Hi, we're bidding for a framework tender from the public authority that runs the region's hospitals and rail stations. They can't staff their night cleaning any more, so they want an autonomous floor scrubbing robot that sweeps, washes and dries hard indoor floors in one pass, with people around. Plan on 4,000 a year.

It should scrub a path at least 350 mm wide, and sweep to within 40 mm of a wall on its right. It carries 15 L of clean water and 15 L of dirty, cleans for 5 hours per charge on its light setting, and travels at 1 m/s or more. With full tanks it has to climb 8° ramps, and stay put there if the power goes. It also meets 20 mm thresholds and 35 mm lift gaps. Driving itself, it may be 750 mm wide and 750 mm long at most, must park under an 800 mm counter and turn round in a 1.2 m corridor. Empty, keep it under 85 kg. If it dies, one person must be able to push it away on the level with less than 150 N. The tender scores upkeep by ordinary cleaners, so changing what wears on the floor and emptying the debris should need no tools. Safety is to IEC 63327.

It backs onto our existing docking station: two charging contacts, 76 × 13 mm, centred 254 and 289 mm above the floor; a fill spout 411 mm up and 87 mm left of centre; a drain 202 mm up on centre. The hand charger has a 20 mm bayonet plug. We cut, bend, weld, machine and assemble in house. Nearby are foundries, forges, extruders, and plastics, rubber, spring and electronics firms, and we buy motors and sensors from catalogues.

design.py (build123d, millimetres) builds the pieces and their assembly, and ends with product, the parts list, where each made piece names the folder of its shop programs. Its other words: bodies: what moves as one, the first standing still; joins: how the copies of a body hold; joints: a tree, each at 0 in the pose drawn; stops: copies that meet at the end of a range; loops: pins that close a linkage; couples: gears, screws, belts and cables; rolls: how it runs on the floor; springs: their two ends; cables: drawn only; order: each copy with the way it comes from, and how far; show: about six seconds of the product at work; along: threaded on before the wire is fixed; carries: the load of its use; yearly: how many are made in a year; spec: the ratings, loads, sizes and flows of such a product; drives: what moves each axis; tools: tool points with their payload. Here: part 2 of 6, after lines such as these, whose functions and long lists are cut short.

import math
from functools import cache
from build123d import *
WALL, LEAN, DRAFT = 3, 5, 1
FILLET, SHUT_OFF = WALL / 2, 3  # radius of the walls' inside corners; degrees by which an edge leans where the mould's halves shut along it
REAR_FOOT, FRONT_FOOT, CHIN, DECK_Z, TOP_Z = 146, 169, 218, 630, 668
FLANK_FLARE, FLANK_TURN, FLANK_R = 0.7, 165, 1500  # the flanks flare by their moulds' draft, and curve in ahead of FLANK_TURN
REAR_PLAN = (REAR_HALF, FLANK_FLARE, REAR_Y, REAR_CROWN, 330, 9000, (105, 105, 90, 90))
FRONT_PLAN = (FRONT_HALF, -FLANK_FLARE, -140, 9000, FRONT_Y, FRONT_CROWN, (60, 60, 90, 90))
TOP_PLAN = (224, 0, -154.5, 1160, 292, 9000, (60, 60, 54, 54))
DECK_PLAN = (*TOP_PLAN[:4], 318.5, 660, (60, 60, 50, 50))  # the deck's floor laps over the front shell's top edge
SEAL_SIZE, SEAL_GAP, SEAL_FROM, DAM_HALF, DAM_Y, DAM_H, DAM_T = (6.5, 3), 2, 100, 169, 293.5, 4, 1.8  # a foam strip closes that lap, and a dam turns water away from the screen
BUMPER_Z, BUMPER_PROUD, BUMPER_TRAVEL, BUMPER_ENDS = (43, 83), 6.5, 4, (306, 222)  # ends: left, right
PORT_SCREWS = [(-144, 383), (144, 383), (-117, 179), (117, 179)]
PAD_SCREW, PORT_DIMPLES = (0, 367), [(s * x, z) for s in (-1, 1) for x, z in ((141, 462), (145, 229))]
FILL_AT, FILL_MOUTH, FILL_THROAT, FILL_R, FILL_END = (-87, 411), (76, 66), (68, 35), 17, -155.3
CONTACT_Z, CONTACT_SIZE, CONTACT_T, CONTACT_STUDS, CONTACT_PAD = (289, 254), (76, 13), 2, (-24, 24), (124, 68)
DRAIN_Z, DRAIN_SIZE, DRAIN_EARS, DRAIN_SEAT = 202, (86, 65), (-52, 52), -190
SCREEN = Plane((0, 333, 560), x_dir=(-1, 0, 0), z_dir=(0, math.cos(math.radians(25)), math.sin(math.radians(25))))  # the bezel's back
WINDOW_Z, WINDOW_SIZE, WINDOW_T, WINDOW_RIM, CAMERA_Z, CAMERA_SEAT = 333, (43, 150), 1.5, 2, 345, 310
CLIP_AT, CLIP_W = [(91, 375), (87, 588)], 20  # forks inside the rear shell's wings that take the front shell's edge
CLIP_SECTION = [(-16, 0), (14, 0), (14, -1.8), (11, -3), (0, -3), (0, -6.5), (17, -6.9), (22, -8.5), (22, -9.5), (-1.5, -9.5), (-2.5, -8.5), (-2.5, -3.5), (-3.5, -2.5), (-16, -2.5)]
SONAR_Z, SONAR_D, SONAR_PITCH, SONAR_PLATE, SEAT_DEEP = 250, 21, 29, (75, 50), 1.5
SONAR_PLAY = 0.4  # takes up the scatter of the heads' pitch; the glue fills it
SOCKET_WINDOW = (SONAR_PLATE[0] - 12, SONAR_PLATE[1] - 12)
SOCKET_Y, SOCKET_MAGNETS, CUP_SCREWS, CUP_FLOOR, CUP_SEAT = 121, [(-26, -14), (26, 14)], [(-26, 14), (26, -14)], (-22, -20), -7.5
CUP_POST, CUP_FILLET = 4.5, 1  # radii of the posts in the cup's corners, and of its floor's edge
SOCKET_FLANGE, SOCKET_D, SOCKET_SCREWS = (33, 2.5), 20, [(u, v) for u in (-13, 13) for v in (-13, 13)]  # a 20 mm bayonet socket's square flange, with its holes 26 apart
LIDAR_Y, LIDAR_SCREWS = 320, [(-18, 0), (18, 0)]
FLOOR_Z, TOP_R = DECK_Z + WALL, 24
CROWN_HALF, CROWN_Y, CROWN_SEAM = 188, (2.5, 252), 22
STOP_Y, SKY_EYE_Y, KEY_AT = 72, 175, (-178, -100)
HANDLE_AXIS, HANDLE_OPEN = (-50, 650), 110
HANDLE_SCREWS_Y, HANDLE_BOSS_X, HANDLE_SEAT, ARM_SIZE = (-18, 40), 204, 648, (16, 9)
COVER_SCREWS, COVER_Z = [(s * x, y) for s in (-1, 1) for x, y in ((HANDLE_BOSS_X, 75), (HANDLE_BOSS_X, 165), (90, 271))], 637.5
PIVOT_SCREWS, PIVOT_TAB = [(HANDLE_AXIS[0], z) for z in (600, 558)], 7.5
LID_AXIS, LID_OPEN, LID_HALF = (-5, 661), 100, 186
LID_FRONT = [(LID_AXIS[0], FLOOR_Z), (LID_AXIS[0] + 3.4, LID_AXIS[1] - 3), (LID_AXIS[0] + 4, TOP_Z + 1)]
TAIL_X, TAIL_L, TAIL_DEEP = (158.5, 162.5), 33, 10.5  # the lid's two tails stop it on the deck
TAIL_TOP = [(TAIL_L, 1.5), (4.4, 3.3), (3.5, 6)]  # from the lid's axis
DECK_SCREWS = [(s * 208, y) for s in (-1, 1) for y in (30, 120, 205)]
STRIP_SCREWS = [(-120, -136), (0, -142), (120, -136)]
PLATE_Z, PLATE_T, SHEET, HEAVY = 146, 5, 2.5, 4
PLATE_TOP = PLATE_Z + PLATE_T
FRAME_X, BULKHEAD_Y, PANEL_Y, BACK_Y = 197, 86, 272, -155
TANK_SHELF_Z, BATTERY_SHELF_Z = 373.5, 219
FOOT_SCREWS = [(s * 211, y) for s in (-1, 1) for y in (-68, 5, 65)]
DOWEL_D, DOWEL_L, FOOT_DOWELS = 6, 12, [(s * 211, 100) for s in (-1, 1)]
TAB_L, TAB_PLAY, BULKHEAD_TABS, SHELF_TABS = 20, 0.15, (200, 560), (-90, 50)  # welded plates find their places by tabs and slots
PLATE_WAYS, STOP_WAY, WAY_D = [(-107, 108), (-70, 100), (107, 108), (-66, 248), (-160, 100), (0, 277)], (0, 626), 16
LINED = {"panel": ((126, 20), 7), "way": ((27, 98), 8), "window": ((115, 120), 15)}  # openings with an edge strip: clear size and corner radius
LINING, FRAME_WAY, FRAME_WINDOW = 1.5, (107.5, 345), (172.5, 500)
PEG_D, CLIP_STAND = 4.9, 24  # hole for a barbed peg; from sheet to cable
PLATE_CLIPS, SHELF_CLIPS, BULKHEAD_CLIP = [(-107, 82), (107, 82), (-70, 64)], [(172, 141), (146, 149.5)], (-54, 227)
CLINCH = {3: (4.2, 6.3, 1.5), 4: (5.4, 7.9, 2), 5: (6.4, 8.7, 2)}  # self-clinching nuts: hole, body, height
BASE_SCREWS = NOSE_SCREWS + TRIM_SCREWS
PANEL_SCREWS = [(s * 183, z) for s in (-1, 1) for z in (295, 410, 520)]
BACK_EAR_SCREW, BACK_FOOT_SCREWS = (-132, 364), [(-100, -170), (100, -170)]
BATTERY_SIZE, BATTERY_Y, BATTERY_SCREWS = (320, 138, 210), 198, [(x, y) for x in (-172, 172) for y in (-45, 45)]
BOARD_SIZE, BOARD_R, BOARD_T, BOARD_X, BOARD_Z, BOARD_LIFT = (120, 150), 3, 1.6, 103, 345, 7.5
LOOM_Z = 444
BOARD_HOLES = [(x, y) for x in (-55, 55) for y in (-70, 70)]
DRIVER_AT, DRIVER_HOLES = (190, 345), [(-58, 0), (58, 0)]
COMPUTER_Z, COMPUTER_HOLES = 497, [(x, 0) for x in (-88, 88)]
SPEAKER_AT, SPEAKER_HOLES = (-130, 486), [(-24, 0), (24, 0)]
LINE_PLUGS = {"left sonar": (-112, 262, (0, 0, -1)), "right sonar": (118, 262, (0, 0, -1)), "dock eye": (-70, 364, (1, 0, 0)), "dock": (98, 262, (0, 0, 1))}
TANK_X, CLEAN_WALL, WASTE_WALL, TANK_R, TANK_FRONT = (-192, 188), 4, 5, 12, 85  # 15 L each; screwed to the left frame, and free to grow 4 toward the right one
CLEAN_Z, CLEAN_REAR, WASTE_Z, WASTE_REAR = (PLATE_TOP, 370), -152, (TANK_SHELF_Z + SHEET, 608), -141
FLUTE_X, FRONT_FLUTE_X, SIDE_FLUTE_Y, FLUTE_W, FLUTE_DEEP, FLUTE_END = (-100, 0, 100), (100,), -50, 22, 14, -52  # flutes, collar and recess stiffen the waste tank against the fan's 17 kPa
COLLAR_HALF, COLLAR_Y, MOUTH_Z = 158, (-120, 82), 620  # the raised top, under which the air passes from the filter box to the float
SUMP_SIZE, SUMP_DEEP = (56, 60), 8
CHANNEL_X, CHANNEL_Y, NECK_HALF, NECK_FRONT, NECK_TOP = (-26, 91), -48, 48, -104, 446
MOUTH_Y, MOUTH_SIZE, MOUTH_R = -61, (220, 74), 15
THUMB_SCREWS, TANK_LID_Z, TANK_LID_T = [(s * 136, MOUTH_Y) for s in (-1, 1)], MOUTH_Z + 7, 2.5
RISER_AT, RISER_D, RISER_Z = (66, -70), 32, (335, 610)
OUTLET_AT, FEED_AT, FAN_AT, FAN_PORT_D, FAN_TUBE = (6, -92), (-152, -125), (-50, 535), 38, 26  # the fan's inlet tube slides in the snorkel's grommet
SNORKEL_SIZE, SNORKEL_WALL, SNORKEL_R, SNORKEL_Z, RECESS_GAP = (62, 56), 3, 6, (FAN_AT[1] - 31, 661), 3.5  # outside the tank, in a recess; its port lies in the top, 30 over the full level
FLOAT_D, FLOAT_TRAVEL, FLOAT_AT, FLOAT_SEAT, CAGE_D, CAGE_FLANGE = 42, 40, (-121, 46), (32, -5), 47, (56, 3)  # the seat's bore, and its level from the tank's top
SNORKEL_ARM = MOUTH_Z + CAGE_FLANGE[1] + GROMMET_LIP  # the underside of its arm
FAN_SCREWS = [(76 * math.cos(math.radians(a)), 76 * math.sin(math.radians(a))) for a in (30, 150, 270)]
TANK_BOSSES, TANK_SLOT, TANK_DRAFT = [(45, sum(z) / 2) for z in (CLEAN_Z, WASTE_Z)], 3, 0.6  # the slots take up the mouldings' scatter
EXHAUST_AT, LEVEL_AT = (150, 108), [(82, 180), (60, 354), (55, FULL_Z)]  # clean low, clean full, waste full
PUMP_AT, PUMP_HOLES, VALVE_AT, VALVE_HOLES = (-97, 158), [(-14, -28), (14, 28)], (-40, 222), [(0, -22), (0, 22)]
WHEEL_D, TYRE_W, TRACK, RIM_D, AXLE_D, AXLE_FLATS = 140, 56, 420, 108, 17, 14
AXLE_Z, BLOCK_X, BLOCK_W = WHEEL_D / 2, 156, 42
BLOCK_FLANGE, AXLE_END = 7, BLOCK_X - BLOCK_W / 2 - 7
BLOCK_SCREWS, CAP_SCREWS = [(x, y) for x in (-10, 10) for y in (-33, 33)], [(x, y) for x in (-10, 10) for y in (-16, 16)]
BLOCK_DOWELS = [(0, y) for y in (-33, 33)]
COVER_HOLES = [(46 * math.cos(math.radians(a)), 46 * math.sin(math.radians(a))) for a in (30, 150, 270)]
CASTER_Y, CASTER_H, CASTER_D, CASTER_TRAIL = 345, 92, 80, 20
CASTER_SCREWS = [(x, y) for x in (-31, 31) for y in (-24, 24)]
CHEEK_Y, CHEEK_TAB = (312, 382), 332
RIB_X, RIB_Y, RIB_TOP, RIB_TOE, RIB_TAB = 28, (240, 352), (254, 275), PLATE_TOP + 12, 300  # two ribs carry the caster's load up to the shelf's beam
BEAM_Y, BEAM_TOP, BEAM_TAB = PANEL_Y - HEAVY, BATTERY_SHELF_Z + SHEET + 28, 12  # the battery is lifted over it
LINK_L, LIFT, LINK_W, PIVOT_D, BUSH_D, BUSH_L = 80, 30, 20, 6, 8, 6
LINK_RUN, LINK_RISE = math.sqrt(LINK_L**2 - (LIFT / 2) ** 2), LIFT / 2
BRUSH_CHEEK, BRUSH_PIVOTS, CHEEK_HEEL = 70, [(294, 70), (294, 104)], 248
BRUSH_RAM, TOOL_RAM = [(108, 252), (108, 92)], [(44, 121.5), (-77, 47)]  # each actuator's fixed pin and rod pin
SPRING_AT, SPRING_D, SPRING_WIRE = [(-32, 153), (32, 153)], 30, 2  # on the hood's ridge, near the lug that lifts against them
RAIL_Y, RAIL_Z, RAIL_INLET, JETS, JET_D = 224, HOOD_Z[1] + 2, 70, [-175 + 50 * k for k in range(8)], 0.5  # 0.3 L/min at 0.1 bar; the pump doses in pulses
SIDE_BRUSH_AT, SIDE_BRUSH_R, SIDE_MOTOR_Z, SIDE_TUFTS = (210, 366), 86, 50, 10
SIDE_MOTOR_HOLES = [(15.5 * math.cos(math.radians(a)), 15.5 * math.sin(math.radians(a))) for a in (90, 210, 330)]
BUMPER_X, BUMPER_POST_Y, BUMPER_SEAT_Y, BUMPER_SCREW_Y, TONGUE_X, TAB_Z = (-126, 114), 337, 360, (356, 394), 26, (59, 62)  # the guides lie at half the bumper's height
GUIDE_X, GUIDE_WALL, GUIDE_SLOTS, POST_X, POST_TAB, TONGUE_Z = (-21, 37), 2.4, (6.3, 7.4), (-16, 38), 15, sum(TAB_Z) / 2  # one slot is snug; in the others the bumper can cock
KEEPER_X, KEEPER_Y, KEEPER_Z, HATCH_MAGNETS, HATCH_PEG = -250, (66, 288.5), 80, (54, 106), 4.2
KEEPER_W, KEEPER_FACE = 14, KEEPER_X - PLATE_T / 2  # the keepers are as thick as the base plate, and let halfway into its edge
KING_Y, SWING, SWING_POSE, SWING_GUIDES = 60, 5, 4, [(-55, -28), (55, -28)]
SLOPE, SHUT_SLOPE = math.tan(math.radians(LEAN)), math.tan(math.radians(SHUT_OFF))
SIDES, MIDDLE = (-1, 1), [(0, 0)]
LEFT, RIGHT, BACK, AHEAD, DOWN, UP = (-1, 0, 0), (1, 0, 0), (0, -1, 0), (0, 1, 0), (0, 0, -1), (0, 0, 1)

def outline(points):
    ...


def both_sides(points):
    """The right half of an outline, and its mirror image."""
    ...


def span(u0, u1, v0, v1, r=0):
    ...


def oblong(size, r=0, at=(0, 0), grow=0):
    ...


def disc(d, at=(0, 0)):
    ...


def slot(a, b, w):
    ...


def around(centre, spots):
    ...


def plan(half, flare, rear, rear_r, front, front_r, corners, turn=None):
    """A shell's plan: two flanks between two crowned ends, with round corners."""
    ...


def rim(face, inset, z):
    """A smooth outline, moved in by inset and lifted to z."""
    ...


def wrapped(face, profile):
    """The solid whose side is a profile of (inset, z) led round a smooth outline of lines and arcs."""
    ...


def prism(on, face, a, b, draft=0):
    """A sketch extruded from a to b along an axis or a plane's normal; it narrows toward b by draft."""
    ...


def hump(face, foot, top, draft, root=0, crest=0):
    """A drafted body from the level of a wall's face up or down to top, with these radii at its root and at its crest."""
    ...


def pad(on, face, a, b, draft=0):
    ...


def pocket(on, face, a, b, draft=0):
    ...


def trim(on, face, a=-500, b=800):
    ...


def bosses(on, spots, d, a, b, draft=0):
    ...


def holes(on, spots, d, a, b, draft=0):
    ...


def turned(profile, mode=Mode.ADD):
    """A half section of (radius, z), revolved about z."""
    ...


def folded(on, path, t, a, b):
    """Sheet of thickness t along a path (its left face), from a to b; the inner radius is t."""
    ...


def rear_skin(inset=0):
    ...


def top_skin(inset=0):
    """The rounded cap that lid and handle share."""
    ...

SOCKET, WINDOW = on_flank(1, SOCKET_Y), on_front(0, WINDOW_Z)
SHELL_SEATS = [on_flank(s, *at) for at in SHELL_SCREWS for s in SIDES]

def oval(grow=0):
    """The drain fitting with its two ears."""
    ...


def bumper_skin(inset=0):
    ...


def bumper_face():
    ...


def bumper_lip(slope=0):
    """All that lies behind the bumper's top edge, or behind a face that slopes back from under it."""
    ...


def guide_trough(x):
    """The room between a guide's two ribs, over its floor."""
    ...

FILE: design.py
def make_bumper():
    (x0, x1), (z0, z1), stop = GUIDE_X, TAB_Z, BUMPER_POST_Y + HEAVY + BUMPER_TRAVEL
    with BuildPart() as bumper:
        add(bumper_face())
        add([bumper_skin(2.6), bumper_lip()], mode=Mode.SUBTRACT)
        for x in BUMPER_X:  # two guides, whose ends take a blow on the posts; each has a tongue for its spring and light barrier
            add(prism("z", span(x + x0, x + x1, stop, 440, 1), BUMPER_Z[1], z0, DRAFT) & bumper_skin(0.01))
            add(guide_trough(x), mode=Mode.SUBTRACT)
            add(prism("z", span(x + x0 + GUIDE_WALL, x + x1 - GUIDE_WALL, 380, 440, 1), BUMPER_Z[1], z0 - 1, -0.6) & bumper_skin(2.6) - bumper_lip(SHUT_SLOPE), mode=Mode.SUBTRACT)
            pocket("z", span(x + TONGUE_X - 7, x + TONGUE_X + 7, 320, BUMPER_SEAT_Y), z0 - 1, z1 + 1)
            pad("z", span(x + TONGUE_X - 2.5, x + TONGUE_X + 2.5, BUMPER_POST_Y - 7, BUMPER_SEAT_Y), z0, z1)
            for y in BUMPER_SCREW_Y:
                w = GUIDE_SLOTS[(x, y) != (BUMPER_X[0], BUMPER_SCREW_Y[1])]
                ends = (x, y + (w - PIVOT_D) / 2 - 0.1), (x, y + BUMPER_TRAVEL + 0.6)
                pad("z", slot(*ends, 13), z0 + 1, z1 - BUSH_L + 0.1, DRAFT)
                pocket("z", slot(*ends, w), z1, z0 - 4, 0.6)
    return bumper.part


def crown_outline(grow=0, rear=CROWN_Y[0]):
    """The deck's raised middle, round which the handle folds."""
    return outline(both_sides([(CROWN_HALF + grow, rear - grow, 8 + grow), (CROWN_HALF + grow, CROWN_Y[1] + grow, 30 + grow)]))


def crown(inset=0):
    root = [(-FILLET - 0.1, FLOOR_Z - 2 - inset), (-FILLET - 0.1, FLOOR_Z - inset), (inset + 0.05, FLOOR_Z - inset, FILLET + inset)]
    return wrapped(crown_outline(), [*root, (inset + 1, TOP_Z - inset, 4 - inset), (6.5, TOP_Z - inset)])


@cache
def deck_face():
    with BuildPart() as face:
        pad("z", plan(*DECK_PLAN, FLANK_TURN), DECK_Z, FLOOR_Z)
        add(hump(span(-DAM_HALF, DAM_HALF, DAM_Y, DAM_Y + DAM_T, 0.6), FLOOR_Z, FLOOR_Z + DAM_H, DRAFT, DAM_T / 2))
        pocket(SCREEN, oblong((600, 500)), -0.2, 60)
        add(crown())
        pocket("z", disc(58, (0, SKY_EYE_Y)), TOP_Z + 0.2, TOP_Z - 1.4, 80)  # dish round the upward camera
        for s in SIDES:
            (y, z), x0, x1 = LID_AXIS, s * (LID_HALF - 7.8), s * (LID_HALF - 3.4)
            lug = outline([(y - 5, FLOOR_Z - 1), (CROWN_Y[0] + 2, FLOOR_Z - 1), (CROWN_Y[0] + 2, z - 14), (y + 3.7, z - 12), (y + 3.5, z + 3.6, 3.4), (y - 3.5, z + 3.6, 3.4)])
            add(prism("x", lug, x0, x1) & prism("z", span(x0, x1, y - 10, y + 15, 1.2), FLOOR_Z - 1, TOP_Z, 0.6))  # lid lug
            pocket("z", span(s * (CROWN_HALF - 0.7), s * 200, -5, CROWN_SEAM, 0.5), FLOOR_Z, TOP_Z + 1, -1.5)  # step in the crown's side
            pocket("z", span(s * (CROWN_HALF + FILLET + 0.2), s * 230, CROWN_SEAM - 0.5, CROWN_SEAM + 0.5, 0.4), FLOOR_Z + 0.1, FLOOR_Z - 0.5, 10)  # seam across the handle's channel
        bosses("z", [(s * 212, y) for s in SIDES for y in (75, 230)], 5, FLOOR_Z - 1, FLOOR_Z + 1)
        bosses("z", [(s * 192, y) for s in SIDES for y in (75, 200)], 5, FLOOR_Z - 1, FLOOR_Z + 1)  # the handle lies on these studs
        add([hump(disc(6.8, at), FLOOR_Z, FLOOR_Z + 6, DRAFT, FILLET) for at in STRIP_SCREWS])
    return face.part


def tail_slots():
    """Their rear ends are the lid's stop."""
    foot, top = DECK_Z - 1, TOP_Z - WALL - 0.1
    end, flare = LID_AXIS[0] - TAIL_DEEP * math.sin(math.radians(LID_OPEN)) - 0.05 - (FLOOR_Z - foot) * SHUT_SLOPE, (top - foot) * SHUT_SLOPE
    return [prism("z", span(s * (TAIL_X[0] - 0.5 - flare), s * (TAIL_X[1] + 0.5 + flare), end, CROWN_Y[0] + 9, flare + 0.3), foot, top, SHUT_OFF) for s in SIDES]


def deck_moulding():
    with BuildPart() as deck:
        add(deck_face())
        add(crown(WALL), mode=Mode.SUBTRACT)
        pocket("z", oblong(MOUTH_SIZE, MOUTH_R, (0, MOUTH_Y), 19), 620, 640)
        pocket("z", slot(*THUMB_SCREWS, 44), 620, 640)
        add(tail_slots(), mode=Mode.SUBTRACT)
        for s in SIDES:
            pocket("z", span(s * 165.5, s * 206.5, HANDLE_AXIS[0] - 18.5, HANDLE_AXIS[0] + 18.5, 1), 620, 640)
        holes("z", DECK_SCREWS, 4.5, 620, 640)
        holes("z", STRIP_SCREWS, 2.3, 620, 645)
        holes("z", [(0, STOP_Y), KEY_AT], 16.2, 620, 680)  # 16 mm panel holes
        holes("z", [(0, SKY_EYE_Y)], 24.1, 650, 680)
    return deck.part


def make_deck():
    with BuildPart() as deck:
        add(deck_moulding())
        for s in SIDES:
            holes("x", [LID_AXIS], 2.95, s * (LID_HALF - 10), s * LID_HALF)
    return deck.part


def make_deck_seal():
    """Drawn at its free thickness, as it lies under the deck's edge."""
    (wide, thick), front = SEAL_SIZE, SCREEN.intersect(Axis((0, 0, DECK_Z), AHEAD)).Y
    outer, inner = (Face(rim(plan(*DECK_PLAN, FLANK_TURN), inset, 0)) & span(-300, 300, 0, front - inset) for inset in (0.4, 0.4 + wide))
    with BuildPart() as strip:
        pad("z", outer.faces()[0], DECK_Z - thick, DECK_Z)
        pocket("z", inner.faces()[0], DECK_Z - thick - 1, DECK_Z + 1)
        trim("z", span(-300, 300, SEAL_FROM, 400))
    return strip.part


def lid_cutter(side, inset=0):
    """What the lid leaves free for one handle arm and its pivot."""
    y = HANDLE_AXIS[0]
    corners = [(LID_HALF, 30, 5), (LID_HALF, y + 22, max(4 - inset, 2.5)), (163, y + 22, 5 + inset), (163, y - 28, 5 + inset), (260, y - 28, 5), (260, 30, 5)]
    shifts = [(-1, 0), (-1, 1), (-1, 1), (-1, -1), (0, -1), (0, 0)]
    return prism("z", outline([(side * (u + a * inset), v + b * inset, r) for (u, v, r), (a, b) in zip(corners, shifts)]), DECK_Z - 5, TOP_Z + 5, -0.6)


@cache
def lid_face():
    with BuildPart() as face:
        add(top_skin())
        add([lid_cutter(s) for s in SIDES], mode=Mode.SUBTRACT)
    return face.part


def lid_tails():
    """Ribs that run on under the deck's crown; their lower edges stand upright when the lid is open."""
    (y, z), rise = LID_AXIS, TAIL_L * math.tan(math.radians(LID_OPEN - 90))
    side = outline([(y - 41, z - TAIL_DEEP), (y, z - TAIL_DEEP), (y + TAIL_L, z - TAIL_DEEP + rise), *around(LID_AXIS, TAIL_TOP), (y - 41, TOP_Z - 1)])
    return [prism("x", side, s * (TAIL_X[0] - 1), s * (TAIL_X[1] + 1)) & prism("z", span(s * TAIL_X[0], s * TAIL_X[1], y - 40, y + TAIL_L - 0.1, 1), TOP_Z, z - TAIL_DEEP - 1, 0.6) for s in SIDES]


def lid_hollow():
    """Its edges are round, except beside the deck's lugs."""
    walls, y = [lid_cutter(s, 2.8) for s in SIDES], LID_AXIS[0] - 6
    with BuildPart() as hollow:
        add(top_skin(WALL))
        trim("z", span(-300, 300, -200, y))
        add(walls, mode=Mode.SUBTRACT)
        fillet(hollow.edges(Select.NEW).filter_by_position(Axis.Z, DECK_Z, TOP_Z).filter_by_position(Axis.Y, -200, y - 1), FILLET)
        add((top_skin(WALL) - walls) & prism("z", span(-300, 300, y, 10), 600, 700))
    return hollow.part


def lid_corners():
    """Cut away, as they would sweep through the handle's pivots."""
    under = prism("x", outline([(-34, DECK_Z), (-8, DECK_Z), (-32, 650), (-34, 650)]), -300, 300)
    return [prism("z", span(s * 163.6, s * 300, -33.2, 0, 1.5), DECK_Z, 651, SHUT_OFF) & under for s in SIDES]


def lid_moulding():
    with BuildPart() as lid:
        add(lid_face())
        add(lid_hollow(), mode=Mode.SUBTRACT)
        trim("x", outline([(-170, FLOOR_Z), *LID_FRONT, (-170, TOP_Z + 1)]))
        add(lid_corners(), mode=Mode.SUBTRACT)
        pocket("y", outline(both_sides([(66, 630), (60, FLOOR_Z + 6, 4)])), -170, -140)  # finger notch
        bevel = outline(around(LID_AXIS, [(-1.5, 3.6), (5, 3.6), (5, 4.9)]))  # lets the open lid pass its lugs
        add(prism("x", bevel, -LID_HALF, LID_HALF) - [lid_cutter(s, 2.8) for s in SIDES], mode=Mode.SUBTRACT)
        add(lid_tails())
        y, z = LID_AXIS[0], TOP_Z - WALL
        add([hump(span(s * TAIL_X[0], s * TAIL_X[1], y - 40, y - 3, 1), z, z - 2, 4, 1.2) & lid_face() for s in SIDES])  # rounds at their roots
    return lid.part


def make_lid():
    with BuildPart() as lid:
        add(lid_moulding())
        for s in SIDES:
            holes("x", [LID_AXIS], 3.2, s * (LID_HALF - 5), s * (LID_HALF + 1))
    return lid.part


@cache
def handle_face(inset=0):
    y, z = HANDLE_AXIS
    end = [(y - 16.2 + inset, 620), (320, 620), (320, 680), (y - 4 + inset, 680), (y - 15.8 + inset, z + 2, 14 - inset)]
    with BuildPart() as face:
        add(top_skin(inset))
        pocket("z", crown_outline(1.2 + inset, -120), DECK_Z - 5, TOP_Z + 5, -0.8)
        if inset:
            fillet(face.edges(Select.NEW).filter_by_position(Axis.Z, z + 5, TOP_Z), FILLET)
        trim("x", outline(end))
    return face.part


def handle_side():
    """The handle's outline from the side, round under its pivots."""
    y = HANDLE_AXIS[0] - 16
    return outline([(y, 680), (y, FLOOR_Z + 1, 16), (330, FLOOR_Z + 1), (330, 680)])


def handle_notch():
    """Lets the pivots through the inner walls."""
    (y, z), half = HANDLE_AXIS, 7
    wide = half + (z + half - 620) * SHUT_SLOPE
    return prism("x", outline([(y - wide, 620), (y + wide, 620), (y + half, z + half, 6.5), (y - half, z + half, 6.5)]), -196, 196)


def make_handle():
    arms = [(s * HANDLE_BOSS_X, v) for s in SIDES for v in HANDLE_SCREWS_Y]
    with BuildPart() as handle:
        add(handle_face())
        add(handle_face(WALL), mode=Mode.SUBTRACT)
        add([prism("z", disc(8.5, at), HANDLE_SEAT, TOP_Z, -DRAFT) & top_skin(1.5) for at in arms])
        fillet(handle.edges(Select.NEW), 1)
        add([prism("z", disc(6.5, at), COVER_Z + SHEET, TOP_Z, -0.6) & top_skin(1.5) for at in COVER_SCREWS])
        holes("z", arms, 3.5, HANDLE_SEAT - 1, HANDLE_SEAT + 14.5, 0.6)
        holes("z", COVER_SCREWS, 2.45, COVER_Z + 2, TOP_Z - 6, 0.6)
        trim("x", handle_side())
        add(handle_notch(), mode=Mode.SUBTRACT)
    return handle.part


def make_handle_cover():
    with BuildPart() as cover:
        pad("z", Face(rim(plan(*TOP_PLAN, FLANK_TURN), 4.3, 0)), COVER_Z, COVER_Z + SHEET)
        pocket("z", crown_outline(5, -120), 630, 650)
        trim("z", span(-300, 300, HANDLE_SCREWS_Y[1] + 12, 400))
        holes("z", COVER_SCREWS, 3.2, 630, 650)
    return cover.part


def strip_ends():
    return prism("x", outline([(-76.5 + 40 * SHUT_SLOPE, 600), (-40, 600), (-40, 640), (-76.5, 640)]), -300, 300)


def make_light_strip():
    foot, ceiling = ((WALL + 2.9 + (z - REAR_FOOT) * SLOPE, z) for z in (600, DECK_Z - 2.5))
    with BuildPart() as strip:
        add(rear_skin(WALL + 0.4) & prism("z", span(-300, 300, -200, -72), 611, DECK_Z))
        add(wrapped(plan(*REAR_PLAN), [foot, (*ceiling, 1.25), (ceiling[0] + 2, ceiling[1])]), mode=Mode.SUBTRACT)
        add(rear_skin(22), mode=Mode.SUBTRACT)
        add(strip_ends(), mode=Mode.SUBTRACT)
        holes("z", STRIP_SCREWS, 3.2, 620, 640)
    return strip.part


def sonar_funnels():
    return [prism("z", disc(SONAR_D + 5, (s * SONAR_PITCH / 2, 0)), 0, -SEAT_DEEP, 60) for s in SIDES]


def make_sonar_mount():
    heads = [(s * SONAR_PITCH / 2, 0) for s in SIDES]
    with BuildPart() as mount:
        pad("z", oblong(SONAR_PLATE, 14), -SEAT_DEEP, 0)
        add([hump(disc(SONAR_D + 4, at), -SEAT_DEEP, -8, DRAFT, SEAT_DEEP / 2) for at in heads])
        holes("z", heads, SONAR_D + SONAR_PLAY, -1, -9, -0.6)
        add(sonar_funnels(), mode=Mode.SUBTRACT)
        pocket("z", oblong((8, 3), 0.6, (0, -SONAR_PLATE[1] / 2)), -2, 1)  # pry notch
    return mount.part


def cup_cores():
    """The hollows behind the cup's four posts."""
    (w, h), (x, y) = (v / 2 - 0.5 for v in SOCKET_WINDOW), (v - CUP_POST + 2 for v in SOCKET_MAGNETS[1])
    corners = [(x, y, 2.5), (w, y, 1.4), (w, h, 5.5), (x, h, 1.4)]
    return [hump(outline([(a * u, b * v, r) for u, v, r in corners]), CUP_FLOOR[0] - 1, CUP_SEAT - 1.6, DRAFT, crest=CUP_FILLET) for a in SIDES for b in SIDES]


def make_socket_cup():
    (back, floor), corners = CUP_FLOOR, SOCKET_MAGNETS + CUP_SCREWS
    (w, h), (x, y) = (v / 2 + 0.5 for v in SOCKET_WINDOW), (v - CUP_POST for v in SOCKET_MAGNETS[1])
    between_posts = outline(both_sides([(x, -h, 2), (x, -y, CUP_POST), (w, -y, 2), (w, y, 2), (x, y, CUP_POST), (x, h, 2)]))
    with BuildPart() as cup:
        pad("z", oblong(SOCKET_WINDOW, 8, grow=8), -WALL, -WALL - 2)
        add(hump(oblong(SOCKET_WINDOW, 8, grow=2.5), -WALL - 2, back, 2, CUP_FILLET, CUP_FILLET + 2))
        pocket("z", oblong(SOCKET_WINDOW, 8, grow=0.5), -2, -SEAT_DEEP - 3.2, 2)
        add(hump(between_posts, -2, floor, 2, crest=CUP_FILLET), mode=Mode.SUBTRACT)
        holes("z", corners, 6.1, -2, CUP_SEAT)
        add(cup_cores(), mode=Mode.SUBTRACT)
        holes("z", CUP_SCREWS + SOCKET_SCREWS, 3.4, back - 1, CUP_SEAT + 1)
        holes("z", MIDDLE, SOCKET_D + 0.4, back - 1, floor + 1)
    return cup.part


def make_socket_plate():
    """Stands on the battery shelf, behind the cup, and takes the plug's pull"""
    (wide, high), back = SOCKET_WINDOW, CUP_FLOOR[0]
    foot = (BATTERY_SHELF_Z + SHEET - SOCKET.from_local_coords((0, 0, back - SHEET)).Z) / SOCKET.y_dir.Z
    with BuildPart() as plate:
        pad("z", outline(both_sides([(wide / 2, foot), (wide / 2, high / 2 + 1, 4)])), back, back - SHEET)
        holes("z", MIDDLE, SOCKET_D + 2, back + 1, back - 4)
        holes("z", CUP_SCREWS + SOCKET_SCREWS, 3, back + 1, back - 4)
    return plate.part


def make_socket_cover():
    with BuildPart() as cover:
        pad("z", oblong(SONAR_PLATE, 14), -SEAT_DEEP, 0)
        bosses("z", SOCKET_MAGNETS, 8.2, -1, -SEAT_DEEP - 2.8)
        holes("z", SOCKET_MAGNETS, 6.1, -SEAT_DEEP, -6)
        pocket("z", oblong((14, 3), 0.6, (0, -SONAR_PLATE[1] / 2)), -2, 1)
        pad("z", oblong((10, 1.3), 0.4, (0, SOCKET_WINDOW[1] / 2 - 1.5)), -1, -9, 0.6)  # the tether's root; its strap is left out
    return cover.part


def make_drain_cap():
    face = oblong(DRAIN_SIZE, DRAIN_SIZE[1] / 2 - 0.5, (0, DRAIN_Z))
    with BuildPart() as cap:
        pad("y", oval(), DRAIN_SEAT, DRAIN_SEAT - 2.5)
        add(prism("y", face, DRAIN_SEAT - 2, DRAIN_SEAT - 11, DRAFT) - prism("y", Face(rim(face, 3, 0)), DRAIN_SEAT - 1, DRAIN_SEAT - 12, -3))
        bosses("y", [(0, DRAIN_Z)], 16, DRAIN_SEAT - 2, DRAIN_SEAT - 21, DRAFT)  # spout
        bosses("y", [(0, DRAIN_Z)], 17, DRAIN_SEAT - 1, DRAIN_SEAT + 24, DRAFT)  # tail for the 16 mm hose
        holes("y", [(0, DRAIN_Z)], 12, DRAIN_SEAT + 25, DRAIN_SEAT - 22, 0.6)
        holes("y", [(x, DRAIN_Z) for x in DRAIN_EARS], 3.2, -200, -180)
    return cap.part


def make_contact_plate():
    with BuildPart() as plate:
        pad("z", oblong(CONTACT_SIZE, 2), 0, CONTACT_T)
        holes("z", [(x, 0) for x in CONTACT_STUDS], 3.9, -1, 3)
    return plate.part


def wheel_dish(inset=0):
    return [(0, -inset), (RIM_D / 2 + 2 - inset, -inset), (RIM_D / 2 + 1 - inset, 10 - inset, 6 - inset), (21, 14 - inset), (20, 13 - inset), (0, 13.6 - inset)]


def make_wheel_cover():
    with BuildPart() as cover:
        turned(wheel_dish())
        turned(wheel_dish(2.4), Mode.SUBTRACT)
        holes("z", MIDDLE, 29, 13.9, 12.9, 45)  # badge seat in the hub
        bosses("z", COVER_HOLES, 10, 0, 9, -DRAFT)
        holes("z", COVER_HOLES, 6.4, 2, 15, -DRAFT)
        holes("z", COVER_HOLES, 3.4, -1, 3)
    return cover.part


# Chassis and frame

def make_base_plate():
    edge = [(-250, -100, 30), (-212, -154, 40), (-112, -178, 20), (-50, -178, 5), (-50, -100, 15), (80, -100, 15), (80, -178, 5), (112, -178, 20), (212, -154, 40), (250, -100, 30),
            (250, 139, 5), (88, 139, 16), (88, 266, 16), (250, 266, 5), (250, 326, 10), (236, 344, 5), (130, 362, 20), (-144, 361, 20), (-200, 338, 40), (-250, 296, 2)]
    with BuildPart() as plate:
        pad("z", outline(edge), PLATE_Z, PLATE_TOP)
        pocket("z", span(-24, 54, BRUSH_RAM[0][0] - 20, BRUSH_RAM[0][0] + 20, 8), 140, 160)
        holes("z", [EXHAUST_AT], 36, 140, 160)
        holes("z", PLATE_WAYS, WAY_D, 140, 160)
        pocket("z", slot(FEED_AT, (FEED_AT[0], FEED_AT[1] + 14), 31), 140, 160)  # the strainer opens from below
        pocket("z", slot((RAIL_INLET - 44, RAIL_Y), (RAIL_INLET + 1, RAIL_Y), 18), 140, 160)  # hose way
        holes("z", BASE_SCREWS, 4.5, 140, 160)
        holes("z", [*FOOT_SCREWS, *BACK_FOOT_SCREWS, *[p for s in SIDES for p in around((s * BLOCK_X, 0), BLOCK_SCREWS)]], 5, 140, 160)
        holes("z", [(0, KING_Y), *SWING_GUIDES, *around(PUMP_AT, PUMP_HOLES), *around(VALVE_AT, VALVE_HOLES)], 4, 140, 160)
        holes("z", [*SPRING_AT, *PLATE_CLIPS], PEG_D, 140, 160)
        holes("z", [*FOOT_DOWELS, *[p for s in SIDES for p in around((s * BLOCK_X, 0), BLOCK_DOWELS)]], DOWEL_D - 0.02, 140, 160)
        for s, x in zip(SIDES, BUMPER_X):
            pocket("z", oblong((HEAVY, TAB_L), at=(s * (BRUSH_CHEEK - HEAVY / 2), CHEEK_TAB), grow=TAB_PLAY), 140, 160)
            pocket("z", oblong((HEAVY, TAB_L), at=(s * RIB_X, RIB_TAB), grow=TAB_PLAY), 140, 160)
            pocket("z", oblong((TAB_L, HEAVY), at=(x + POST_TAB, BUMPER_POST_Y + HEAVY / 2), grow=TAB_PLAY), 140, 160)
        half = KEEPER_W / 2 + TAB_PLAY
        for y, run_out in zip(KEEPER_Y, (0, 5)):  # notches for the hatch keepers; the front one runs out at the corner
            pocket("z", span(KEEPER_FACE, KEEPER_FACE + PLATE_T, y - half, y + half + run_out), 140, 160)
    return plate.part


def far_ends(pivots):
    return [(y + LINK_RUN, z + LINK_RISE) for y, z in pivots]


def make_nose_cheek():
    (y0, y1), t = CHEEK_Y, HEAVY / 2
    with BuildPart() as cheek:
        pad("x", outline([(y0, PLATE_Z), (y0, CASTER_H - 8, 5), (y1 - 20, CASTER_H - 17, 8), (y1, CASTER_H - 17, 8), (y1, 128, 5), (356, PLATE_Z)]), -t, t)
        pad("x", oblong((TAB_L, 2 * PLATE_T), at=(CHEEK_TAB, PLATE_Z)), -t, t)
        pocket("x", oblong((TAB_L, PLATE_T), at=(CHEEK_TAB, CASTER_H + PLATE_T / 2), grow=TAB_PLAY), -3, 3)
        holes("x", far_ends(BRUSH_PIVOTS), 4, -3, 3)
    return cheek.part


def make_nose_rib():
    """Stands in the waist, with a toe under the nose; the caster's load keeps its head pressed under the shelf's beam."""
    (y0, y1), (rear, front), t = RIB_Y, RIB_TOP, HEAVY / 2
    with BuildPart() as rib:
        pad("x", outline([(y0, PLATE_TOP), (y1, PLATE_TOP), (y1, PLATE_TOP + 4), (y1 - 24, RIB_TOE), (front, RIB_TOE, 4), (front, BATTERY_SHELF_Z, 1), (rear, BATTERY_SHELF_Z, 2), (y0, PLATE_TOP + 6)]), -t, t)
        pad("x", oblong((TAB_L, 2 * PLATE_T), at=(RIB_TAB, PLATE_TOP)), -t, t)
    return rib.part


def make_caster_seat():
    with BuildPart() as seat:
        pad("z", span(HEAVY - BRUSH_CHEEK, BRUSH_CHEEK - HEAVY, *CHEEK_Y), CASTER_H, CASTER_H + PLATE_T)
        pad("z", oblong((2 * BRUSH_CHEEK, TAB_L), at=(0, CHEEK_TAB)), CASTER_H, CASTER_H + PLATE_T)
        holes("z", around((0, CASTER_Y), CASTER_SCREWS), CLINCH[5][0], 80, 110)
    return seat.part


def make_bumper_post():
    """An angle, stiff against a blow from ahead; its arm carries the guide's two screws."""
    (x0, x1), y0, y1, z = POST_X, BUMPER_POST_Y, BUMPER_POST_Y + 2 * HEAVY, TAB_Z[1] + 0.1 + 2 * HEAVY
    bend, tip = x0 + 2 * HEAVY, BUMPER_SCREW_Y[1] + 7
    with BuildPart() as post:
        pad("y", outline([(bend, PLATE_Z), (bend, z + 6), (bend + 3, z + 6, 1.9), (bend + 3, TONGUE_Z - 17, 3), (x1, TONGUE_Z - 17, 3), (x1, PLATE_Z)]), y0, y0 + HEAVY)
        pad("y", oblong((TAB_L, 2 * PLATE_T), at=(POST_TAB, PLATE_Z)), y0, y0 + HEAVY)
        folded("z", [(bend + 1, y0), (x0, y0), (x0, y1 + 1)], HEAVY, z + 6, PLATE_Z)
        pad("x", outline([(y1, PLATE_Z), (y1, z + 6), (y1 + 4, z + 6, 1.9), (y1 + 4, z), (tip, z), (tip, z + 10, 2), (360, z + 10, 8), (360, PLATE_Z)]), x0, x0 + HEAVY)
        folded("y", [(9, z - 2 * HEAVY), (x0, z - 2 * HEAVY), (x0, z + 1)], HEAVY, y1 + 4, tip)
        holes("z", [(0, y) for y in BUMPER_SCREW_Y], 4, z - 10, z)
        holes("y", [(TONGUE_X, TONGUE_Z)], 7, 330, 345)
        holes("y", [(TONGUE_X, TONGUE_Z + s * 12) for s in SIDES], 3, 330, 345)
    return post.part


def make_hatch_keeper():
    with BuildPart() as keeper:
        pad("x", span(-KEEPER_W / 2, KEEPER_W / 2, HATCH_MAGNETS[0] - 8, PLATE_TOP, 2), KEEPER_FACE + PLATE_T, KEEPER_FACE)
        holes("x", [(0, KEEPER_Z)], HATCH_PEG + 0.3, KEEPER_X + 4, KEEPER_X - 4)
    return keeper.part


def make_side_brush_bracket():
    x, y = SIDE_BRUSH_AT
    with BuildPart() as bracket:
        folded("x", [(y - 27, PLATE_Z), (y - 27, SIDE_MOTOR_Z), (y + 23, SIDE_MOTOR_Z)], 3, x - 22, x + 22)
        holes("z", [SIDE_BRUSH_AT], 12.4, 40, 60)
        holes("z", around(SIDE_BRUSH_AT, SIDE_MOTOR_HOLES), 3.4, 40, 60)
    return bracket.part

def make_right_frame():
    x, foot, head = FRAME_X - SHEET, PLATE_TOP + 2 * SHEET, DECK_Z - 2 * SHEET
    floor, front = BATTERY_SHELF_Z + SHEET, PANEL_Y - 2 * SHEET
    web = [(-85, foot), (135, foot), (135, floor), (PANEL_Y + 5, floor), (PANEL_Y + 5, BEAM_TOP, 3), (front, BEAM_TOP + 10), (front, 545), (222, 580, 30), (222, head), (12, head), (-25, 611, 10), (-72, 611, 2), (-72, DECK_Z - 0.2, 2),
           (-100, DECK_Z - 0.2, 2), (-100, 600, 10), (-68, 544, 8), (15, 530, 20), (15, 392, 20), (-142, 392, 6), (-142, 350, 6), (-85, 340, 10)]
    with BuildPart() as frame:
        pad("x", outline(web), x, FRAME_X)
        folded("y", [(FRAME_X, foot + 1), (FRAME_X, PLATE_TOP + SHEET), (FRAME_X + 23, PLATE_TOP + SHEET)], SHEET, -85, 135)
        folded("y", [(x, head - 1), (x, DECK_Z), (FRAME_X + 18, DECK_Z)], SHEET, 12, 222)
        folded("z", [(x - 20, PANEL_Y), (FRAME_X, PANEL_Y), (FRAME_X, front - 1)], SHEET, 275, 540)
        pocket("x", span(-55, 20, 185, 345, 15), 190, 200)
        pocket("x", oblong(*LINED["window"], FRAME_WINDOW, LINING), 190, 200)
        pocket("x", oblong(*LINED["way"], FRAME_WAY, LINING), 190, 200)
        holes("x", PIVOT_SCREWS, CLINCH[5][0], 190, 200)
        for y, z in TANK_BOSSES:
            pocket("x", slot((y, z - TANK_SLOT), (y, z + TANK_SLOT), PIVOT_D + 0.3), 190, 200)
        holes("x", [BACK_EAR_SCREW, *around(DRIVER_AT, DRIVER_HOLES)], CLINCH[4][0], 190, 200)
        for z in BULKHEAD_TABS:
            pocket("x", oblong((SHEET, TAB_L), at=(BULKHEAD_Y + SHEET / 2, z), grow=TAB_PLAY), 190, 200)
        pocket("x", oblong((HEAVY, BEAM_TAB), at=(BEAM_Y + HEAVY / 2, (floor + BEAM_TOP) / 2), grow=TAB_PLAY), 190, 200)
        for y in SHELF_TABS:
            pocket("x", oblong((TAB_L, SHEET), at=(y, TANK_SHELF_Z + SHEET / 2), grow=TAB_PLAY), 190, 200)
        holes("x", BRUSH_RAM[:1], 12, 190, 200)  # a key reaches the actuator's pin
        holes("z", FOOT_SCREWS[3:], 5.5, 145, 160)
        holes("z", FOOT_DOWELS[1:], DOWEL_D + 0.3, 145, 160)
        holes("z", DECK_SCREWS[3:], CLINCH[4][0], 620, 635)
        holes("y", PANEL_SCREWS[3:], CLINCH[4][0], 265, 275)
    return frame.part


def make_left_frame():
    with BuildPart() as frame:
        add(make_right_frame().mirror(Plane.YZ))
    return frame.part


def make_shell_bracket(plane):
    """Lies behind the front shell, in the coordinates of its screw's seat, and reaches to the frame."""
    reach = (plane.from_local_coords((10, 12, 0)).X - FRAME_X) / plane.z_dir.X
    with BuildPart() as bracket:
        folded("x", [(-10, -WALL), (12, -WALL), (12, -reach)], SHEET, -10, 10)
        holes("z", [(0, 0)], CLINCH[4][0], -7, 0)
    return bracket.part


def make_lower_shell_bracket():
    return make_shell_bracket(SHELL_SEATS[1])


def make_upper_shell_bracket():
    return make_shell_bracket(SHELL_SEATS[3])


def make_foot_shell_bracket():
    return make_shell_bracket(SHELL_SEATS[5])


def make_shell_clip():
    """An extrusion; z = 0 on the rear shell's inside, x forward."""
    with BuildPart() as clip:
        pad("y", outline(CLIP_SECTION), -CLIP_W / 2, CLIP_W / 2)
    return clip.part


def make_bulkhead():
    """Its head backs the deck beside the stop button."""
    x = FRAME_X - SHEET
    with BuildPart() as wall:
        pad("y", outline(both_sides([(x, PLATE_TOP + 6), (x, 612), (145, 612, 4), (145, TOP_Z - WALL - 0.2, 4)])), BULKHEAD_Y, BULKHEAD_Y + SHEET)
        for z in BULKHEAD_TABS:
            pad("y", oblong((2 * FRAME_X, TAB_L), at=(0, z)), BULKHEAD_Y, BULKHEAD_Y + SHEET)
        holes("y", [FAN_AT], FAN_PORT_D + 24, 80, 95)
        holes("y", [STOP_WAY], WAY_D, 80, 95)
        holes("y", [BULKHEAD_CLIP], PEG_D, 80, 95)
        holes("y", LEVEL_AT, 18.1, 80, 95)
        holes("y", around(FAN_AT, FAN_SCREWS), 4, 80, 95)
    return wall.part


def make_ram_lug():
    """Carries an actuator's fixed pin, 19.5 from the face that it is welded to."""
    with BuildPart() as lug:
        pad("x", outline([(-19.5, -6), (7, -6, 5), (7, 7, 5), (-19.5, 20)]), -HEAVY / 2, HEAVY / 2)
        holes("x", [(0, 0)], PIVOT_D + 0.1, -3, 3)
    return lug.part


def make_tank_shelf():
    x = FRAME_X - SHEET
    edge = [(-x, BULKHEAD_Y), (-x, -142), (-140, -142, 4), (-140, -98, 8), (-30, -98, 8), (-30, -46, 15), (94, -46, 15), (94, -142, 4), (x, -142), (x, BULKHEAD_Y)]
    with BuildPart() as shelf:
        pad("z", outline(edge), TANK_SHELF_Z, TANK_SHELF_Z + SHEET)
        for s in SIDES:
            for y in SHELF_TABS:
                pad("z", oblong((2 * SHEET, TAB_L), at=(s * x, y)), TANK_SHELF_Z, TANK_SHELF_Z + SHEET)
    return shelf.part


def make_battery_shelf():
    x, y = FRAME_X - SHEET, BULKHEAD_Y + SHEET
    with BuildPart() as shelf:
        pad("z", Face(rim(plan(*FRONT_PLAN, FLANK_TURN), (CHIN + 4 - FRONT_FOOT) * SLOPE + WALL + 1, 0)), BATTERY_SHELF_Z, BATTERY_SHELF_Z + SHEET)
        trim("z", span(-300, 300, y, 400))
        for s in SIDES:
            pocket("z", outline([(s * x, 0), (s * x, 135), (s * (FRAME_X + 0.5), 135), (s * (FRAME_X + 0.5), 157, 3), (s * 210, 157, 3), (s * 222, 140, 5), (s * 222, 0)]), 210, 230)
        pocket("z", span(-24, 54, 0, BRUSH_RAM[0][0] + 19, 6), 210, 230)
        pocket("z", span(-180, -60, 0, 122, 8), 210, 230)  # loom way
        pocket("z", span(-134, 26, 0, 256, 10), 210, 230)  # with the battery out, pump and valve are reached through here
        pocket("z", span(75, 178, 0, 127, 8), 210, 230)  # exhaust and loom way
        holes("z", around((0, BATTERY_Y), BATTERY_SCREWS), 5, 210, 230)
        holes("z", around((0, LIDAR_Y), LIDAR_SCREWS), 3.4, 210, 230)
        holes("z", [(0, LIDAR_Y - 8), PLATE_WAYS[-1]], WAY_D, 210, 230)
        holes("z", SHELF_CLIPS, PEG_D, 210, 230)
    return shelf.part


def make_shelf_beam():
    """Spans from frame to frame on the shelf, over the nose's ribs."""
    x, foot = FRAME_X - SHEET, BATTERY_SHELF_Z + SHEET
    with BuildPart() as beam:
        pad("y", span(-x, x, foot, BEAM_TOP), BEAM_Y, PANEL_Y)
        pad("y", oblong((2 * FRAME_X, BEAM_TAB), at=(0, (foot + BEAM_TOP) / 2)), BEAM_Y, PANEL_Y)
        pocket("y", outline(both_sides([(14, foot - 1), (10, foot + 3.5, 4)])), BEAM_Y - 1, PANEL_Y + 1)  # arch over the cable's grommet
    return beam.part


def make_board_panel():
    with BuildPart() as panel:
        pad("y", outline(both_sides([(170, BEAM_TOP + 2, 4), (192, 275, 4), (192, 540, 6)])), PANEL_Y, PANEL_Y + SHEET)
        holes("y", PANEL_SCREWS, 4.5, 270, 280)
        holes("y", [p for s in SIDES for p in around((s * BOARD_X, BOARD_Z), BOARD_HOLES)], CLINCH[3][0], 270, 280)
        holes("y", [*around((0, COMPUTER_Z), COMPUTER_HOLES), *around(SPEAKER_AT, SPEAKER_HOLES)], CLINCH[3][0], 270, 280)
        for s in SIDES:
            pocket("y", oblong(*LINED["panel"], (s * BOARD_X, LOOM_Z), LINING), 270, 280)
    return panel.part


def make_camera_bracket():
    with BuildPart() as bracket:
        folded("z", [(-26, PANEL_Y + SHEET), (-26, CAMERA_SEAT), (26, CAMERA_SEAT), (26, PANEL_Y + SHEET)], SHEET, CAMERA_Z - 60, CAMERA_Z + 60)
        holes("y", [(0, CAMERA_Z + s * 50) for s in SIDES], CLINCH[3][0], 300, 320)
    return bracket.part


def make_back_frame():
    y, x = BACK_Y - SHEET, FRAME_X + SHEET
    web = both_sides([(70, 322, 15), (70, PLATE_TOP + 5), (128, PLATE_TOP + 5), (128, 300, 30), (160, 354, 10), (x - 5, 354), (x - 5, 391)])
    with BuildPart() as frame:
        pad("y", outline([(u + 14 * (u == 70), *rest) for u, *rest in web]), y, BACK_Y)
        folded("z", [(x, -122), (x, y), (-x, y), (-x, -122)], SHEET, 354, 391)
        for u0, u1 in ((-128, -70), (84, 128)):
            folded("x", [(y - 19, PLATE_TOP + SHEET), (y, PLATE_TOP + SHEET), (y, PLATE_TOP + 6)], SHEET, u0, u1)
        pocket("y", oblong(FILL_THROAT, FILL_R, FILL_AT, 11), -160, -150)
        holes("y", [*PORT_SCREWS, PAD_SCREW], CLINCH[4][0], -160, -150)
        holes("y", [at[:2] for at in LINE_PLUGS.values()], PEG_D, -160, -150)
        holes("x", [BACK_EAR_SCREW], 4.5, -210, 210)
        holes("z", BACK_FOOT_SCREWS, 5.5, 150, 155)
    return frame.part


def make_axle_block():
    """An extrusion; its slot takes the hub motor's flatted axle."""
    top, bottom = AXLE_Z + AXLE_FLATS / 2, AXLE_Z - AXLE_FLATS / 2 + 0.5
    with BuildPart() as block:
        pad("x", outline(AXLE_SECTION), -BLOCK_W / 2, BLOCK_W / 2)
        pocket("x", outline(AXLE_VOID), -BLOCK_W, BLOCK_W)
        holes("z", BLOCK_SCREWS, 5.5, 130, 150)
        holes("z", BLOCK_DOWELS, DOWEL_D + 0.1, 130, 150)
        holes("z", CAP_SCREWS, 6, bottom - 1, bottom + 17)
        holes("z", CAP_SCREWS, 5, bottom, bottom + 21)
    return block.part


AXLE_SECTION = both_sides([(AXLE_D / 2 + 0.2, AXLE_Z + AXLE_FLATS / 2), (AXLE_D / 2 + 0.2, AXLE_Z - AXLE_FLATS / 2 + 1.5), (AXLE_D / 2 + 1.2, AXLE_Z - AXLE_FLATS / 2 + 0.5), (24, AXLE_Z - AXLE_FLATS / 2 + 0.5), (24, PLATE_Z - BLOCK_FLANGE - 3),
                           (27, PLATE_Z - BLOCK_FLANGE), (41, PLATE_Z - BLOCK_FLANGE), (41, PLATE_Z)])
AXLE_VOID = both_sides([(13, 92), (16, 95), (16, PLATE_Z - 11), (13, PLATE_Z - 8)])


def make_axle_cap():
    with BuildPart() as cap:
        pad("z", oblong((BLOCK_W, 52), 4), -HEAVY, 0)
        holes("z", CAP_SCREWS, 6.6, -5, 1)
    return cap.part


# Tanks

def tank_body(face, z, inset):
    """Parts at half height; all edges round."""
    middle, lean = sum(z) / 2, (z[1] - z[0]) / 2 * math.tan(math.radians(TANK_DRAFT))
    return wrapped(face, [(TANK_R + 2, z[0] + inset), (inset + lean, z[0] + inset, TANK_R - inset), (inset, middle), (inset + lean, z[1] - inset, TANK_R - inset), (TANK_R + 2, z[1] - inset)])


@cache
def clean_body(inset=0):
    edge = [(TANK_X[0], CLEAN_REAR, 24), (CHANNEL_X[0], CLEAN_REAR, 18), (CHANNEL_X[0], CHANNEL_Y, 16), (CHANNEL_X[1], CHANNEL_Y, 16), (CHANNEL_X[1], CLEAN_REAR, 18), (TANK_X[1], CLEAN_REAR, 24), (TANK_X[1], TANK_FRONT, 18), (TANK_X[0], TANK_FRONT, 18)]
    neck = span(FILL_AT[0] - NECK_HALF, FILL_AT[0] + NECK_HALF, CLEAN_REAR + 1.5, NECK_FRONT, 12)
    with BuildPart() as body:
        add(tank_body(outline(edge), CLEAN_Z, inset))
        add(wrapped(neck, [(inset, CLEAN_Z[1] - 25), (inset + 1, NECK_TOP - inset, 8 - inset), (10, NECK_TOP - inset)]))
        fillet(body.edges(Select.NEW), inset + 1)
        for s in SIDES:  # the floor steps up over the tips of the axle blocks' screws
            step = [(-6, CLEAN_Z[0] - 1.5 + inset), (0, CLEAN_Z[0] + 1.5 + inset, 6 + inset), (6, CLEAN_Z[0] + 1.5 + inset)]
            add(wrapped(oblong((30, 78), 8, (s * BLOCK_X, 0), inset / 4), step), mode=Mode.SUBTRACT)
    return body.part


def make_clean_tank():
    with BuildPart() as tank:
        add(clean_body())
        add(clean_body(CLEAN_WALL), mode=Mode.SUBTRACT)
        pocket("y", oblong(FILL_THROAT, FILL_R, FILL_AT), CLEAN_REAR - 1, CLEAN_REAR + 12)
        holes("z", [FEED_AT], 12, CLEAN_Z[0] - 1, CLEAN_Z[0] + 10)
        holes("x", TANK_BOSSES[:1], 12, -200, 200)
    return tank.part


def flute(at, heading, inset):
    """An upright groove in a wall of the waste tank; heading: the way that the wall faces, in degrees from -y."""
    half, (z0, z1) = FLUTE_W / 2, WASTE_Z
    section = outline(both_sides([(half - 3, FLUTE_DEEP, 7), (half + 7, -2 * FLUTE_DEEP, 7)]))
    return Pos(*at) * Rot(0, 0, heading) * wrapped(section, [(-inset - 1.6, z0 - 15), (-inset, (z0 + z1) / 2 + 0.2), (-inset - 1.7, MOUTH_Z + 5)])


def floor_flute(x, inset):
    """It stops short of the rear, so that the whole floor drains to the sump."""
    z = WASTE_Z[0]
    return wrapped(span(x - 13, x + 13, FLUTE_END, TANK_FRONT + 20, 12), [(-inset - 1, z - 5), (4 - inset, z + FLUTE_DEEP + inset, 6 + inset), (11, z + FLUTE_DEEP + inset)])


def recess(inset):
    """Takes the snorkel's leg; its floor lies above the mould's parting."""
    half, rear, floor = SNORKEL_SIZE[0] / 2 + RECESS_GAP, FLOAT_AT[1] - SNORKEL_SIZE[1] / 2 - RECESS_GAP, SNORKEL_Z[0] - RECESS_GAP - inset
    return wrapped(span(FAN_AT[0] - half, FAN_AT[0] + half, rear, TANK_FRONT + 30, 12), [(11, floor), (-inset, floor, 8 + inset), (-inset - 1.4, MOUTH_Z + 10)])


@cache
def waste_body(inset=0):
    notch = span(FILL_AT[0] - NECK_HALF - 6, FILL_AT[0] + NECK_HALF + 4, WASTE_REAR - 40, NECK_FRONT + 4, 12)  # room for the filler neck
    (x0, x1), (z0, z1) = TANK_X, WASTE_Z
    swells = [wrapped(span(-COLLAR_HALF, COLLAR_HALF, *COLLAR_Y, 20), [(inset, z1 - 20), (inset + 1.5, MOUTH_Z - inset, 7 - inset), (10, MOUTH_Z - inset)])]
    swells.append(wrapped(oblong(SUMP_SIZE, 16, OUTLET_AT), [(10, z0 - SUMP_DEEP + inset), (inset + 1, z0 - SUMP_DEEP + inset, 7 - inset), (inset, z0 + 12)]))
    hollows = [wrapped(notch, [(-inset, z0 - 10), (1 - inset, NECK_TOP + 4 + inset, 8 + inset), (11, NECK_TOP + 4 + inset)]), *(floor_flute(x, inset) for x in FLUTE_X)]
    hollows += [flute((x, y), heading, inset) for row, y, heading in ((FLUTE_X, WASTE_REAR, 0), (FRONT_FLUTE_X, TANK_FRONT, 180)) for x in row]
    hollows.append(recess(inset))
    hollows += [flute((x, SIDE_FLUTE_Y), 90 * s, inset) for s, x in zip(SIDES, TANK_X)]
    with BuildPart() as body:
        add(tank_body(outline([(x0, WASTE_REAR, 34), (x1, WASTE_REAR, 34), (x1, TANK_FRONT, 24), (x0, TANK_FRONT, 24)]), WASTE_Z, inset))
        for swell in swells:
            add(swell)
            fillet(body.edges(Select.NEW), 2 + inset)
        for hollow in hollows:
            add(hollow, mode=Mode.SUBTRACT)
            fillet(body.edges(Select.NEW), 6 - inset)
    return body.part


def mouth(grow=0):
    return oblong(MOUTH_SIZE, MOUTH_R, (0, MOUTH_Y), grow)


def make_waste_tank():
    with BuildPart() as tank:
        add(waste_body())
        add(waste_body(WASTE_WALL), mode=Mode.SUBTRACT)
        pocket("z", mouth(), MOUTH_Z - 10, MOUTH_Z + 1)
        holes("z", [RISER_AT], RISER_D + 6, WASTE_Z[0] - 1, WASTE_Z[0] + 10)
        holes("z", [OUTLET_AT], 20, WASTE_Z[0] - SUMP_DEEP - 1, WASTE_Z[0])
        holes("z", [FLOAT_AT], CAGE_D, MOUTH_Z - 10, MOUTH_Z + 1)
        for x in TANK_X:
            holes("x", TANK_BOSSES[1:], 12, x - 10, x + 10)
        holes("z", THUMB_SCREWS, 12, MOUTH_Z - 10, MOUTH_Z + 1)
    return tank.part


SNORKEL_FRONT, SNORKEL_SEAM = FLOAT_AT[1] + SNORKEL_SIZE[1] / 2, FLOAT_AT[1] - SNORKEL_SIZE[1] / 2 + SNORKEL_WALL


def snorkel_side(inset, y):
    """An arm over the float's spigot, and a leg down to the fan's inlet; it narrows toward the front."""
    (wide, deep), (z0, z1) = SNORKEL_SIZE, SNORKEL_Z
    tip, x0, x1 = FLOAT_AT[0] - deep / 2 - 2, FAN_AT[0] - wide / 2, FAN_AT[0] + wide / 2
    side = outline([(x0, z0, 14), (x1, z0, 14), (x1, z1, 24), (tip, z1, 14), (tip, SNORKEL_ARM, 7.5), (x0, SNORKEL_ARM, 6)])
    return Face(rim(side, inset + (y - FLOAT_AT[1]) * math.tan(math.radians(TANK_DRAFT)), 0))


def snorkel_body(inset=0):
    front = SNORKEL_FRONT - inset
    lean = (front - SNORKEL_SEAM) * math.tan(math.radians(TANK_DRAFT))
    return Plane.XZ * wrapped(snorkel_side(inset, SNORKEL_SEAM), [(0, -SNORKEL_SEAM), (lean, -front, SNORKEL_R - inset), (7 - inset, -front)])


def snorkel_moulding():
    with BuildPart() as duct:
        add(snorkel_body())
        add(snorkel_body(SNORKEL_WALL), mode=Mode.SUBTRACT)
        holes("y", [FAN_AT], FAN_PORT_D + 6, SNORKEL_FRONT + 1, SNORKEL_FRONT - 6)
    return duct.part


def make_snorkel():
    """It lies wholly outside the tank, so that no seam under water leads to the fan."""
    with BuildPart() as duct:
        add(snorkel_moulding())
        holes("z", [FLOAT_AT], RISER_D + 6, SNORKEL_ARM - 1, SNORKEL_ARM + 6)
    return duct.part


def make_snorkel_cover():
    """Its lip finds the duct's rim; the two are hot-plate welded on the bench."""
    y, t = SNORKEL_SEAM, SNORKEL_WALL
    with BuildPart() as cover:
        pad("y", snorkel_side(t + 0.2, y), y - 1, y + 2)
        pocket("y", snorkel_side(t + 2, y), y - 1, y + 3)
        pad("y", snorkel_side(0, y), y - t, y)
    return cover.part


def make_riser():
    with BuildPart() as pipe:
        bosses("z", [(0, 0)], RISER_D, 0, RISER_Z[1] - RISER_Z[0])
        holes("z", [(0, 0)], RISER_D - 4, -1, 400)
    return pipe.part


BOX_FLOOR, BOSS_H = 476, FRAME_X - SHEET + TANK_X[0]
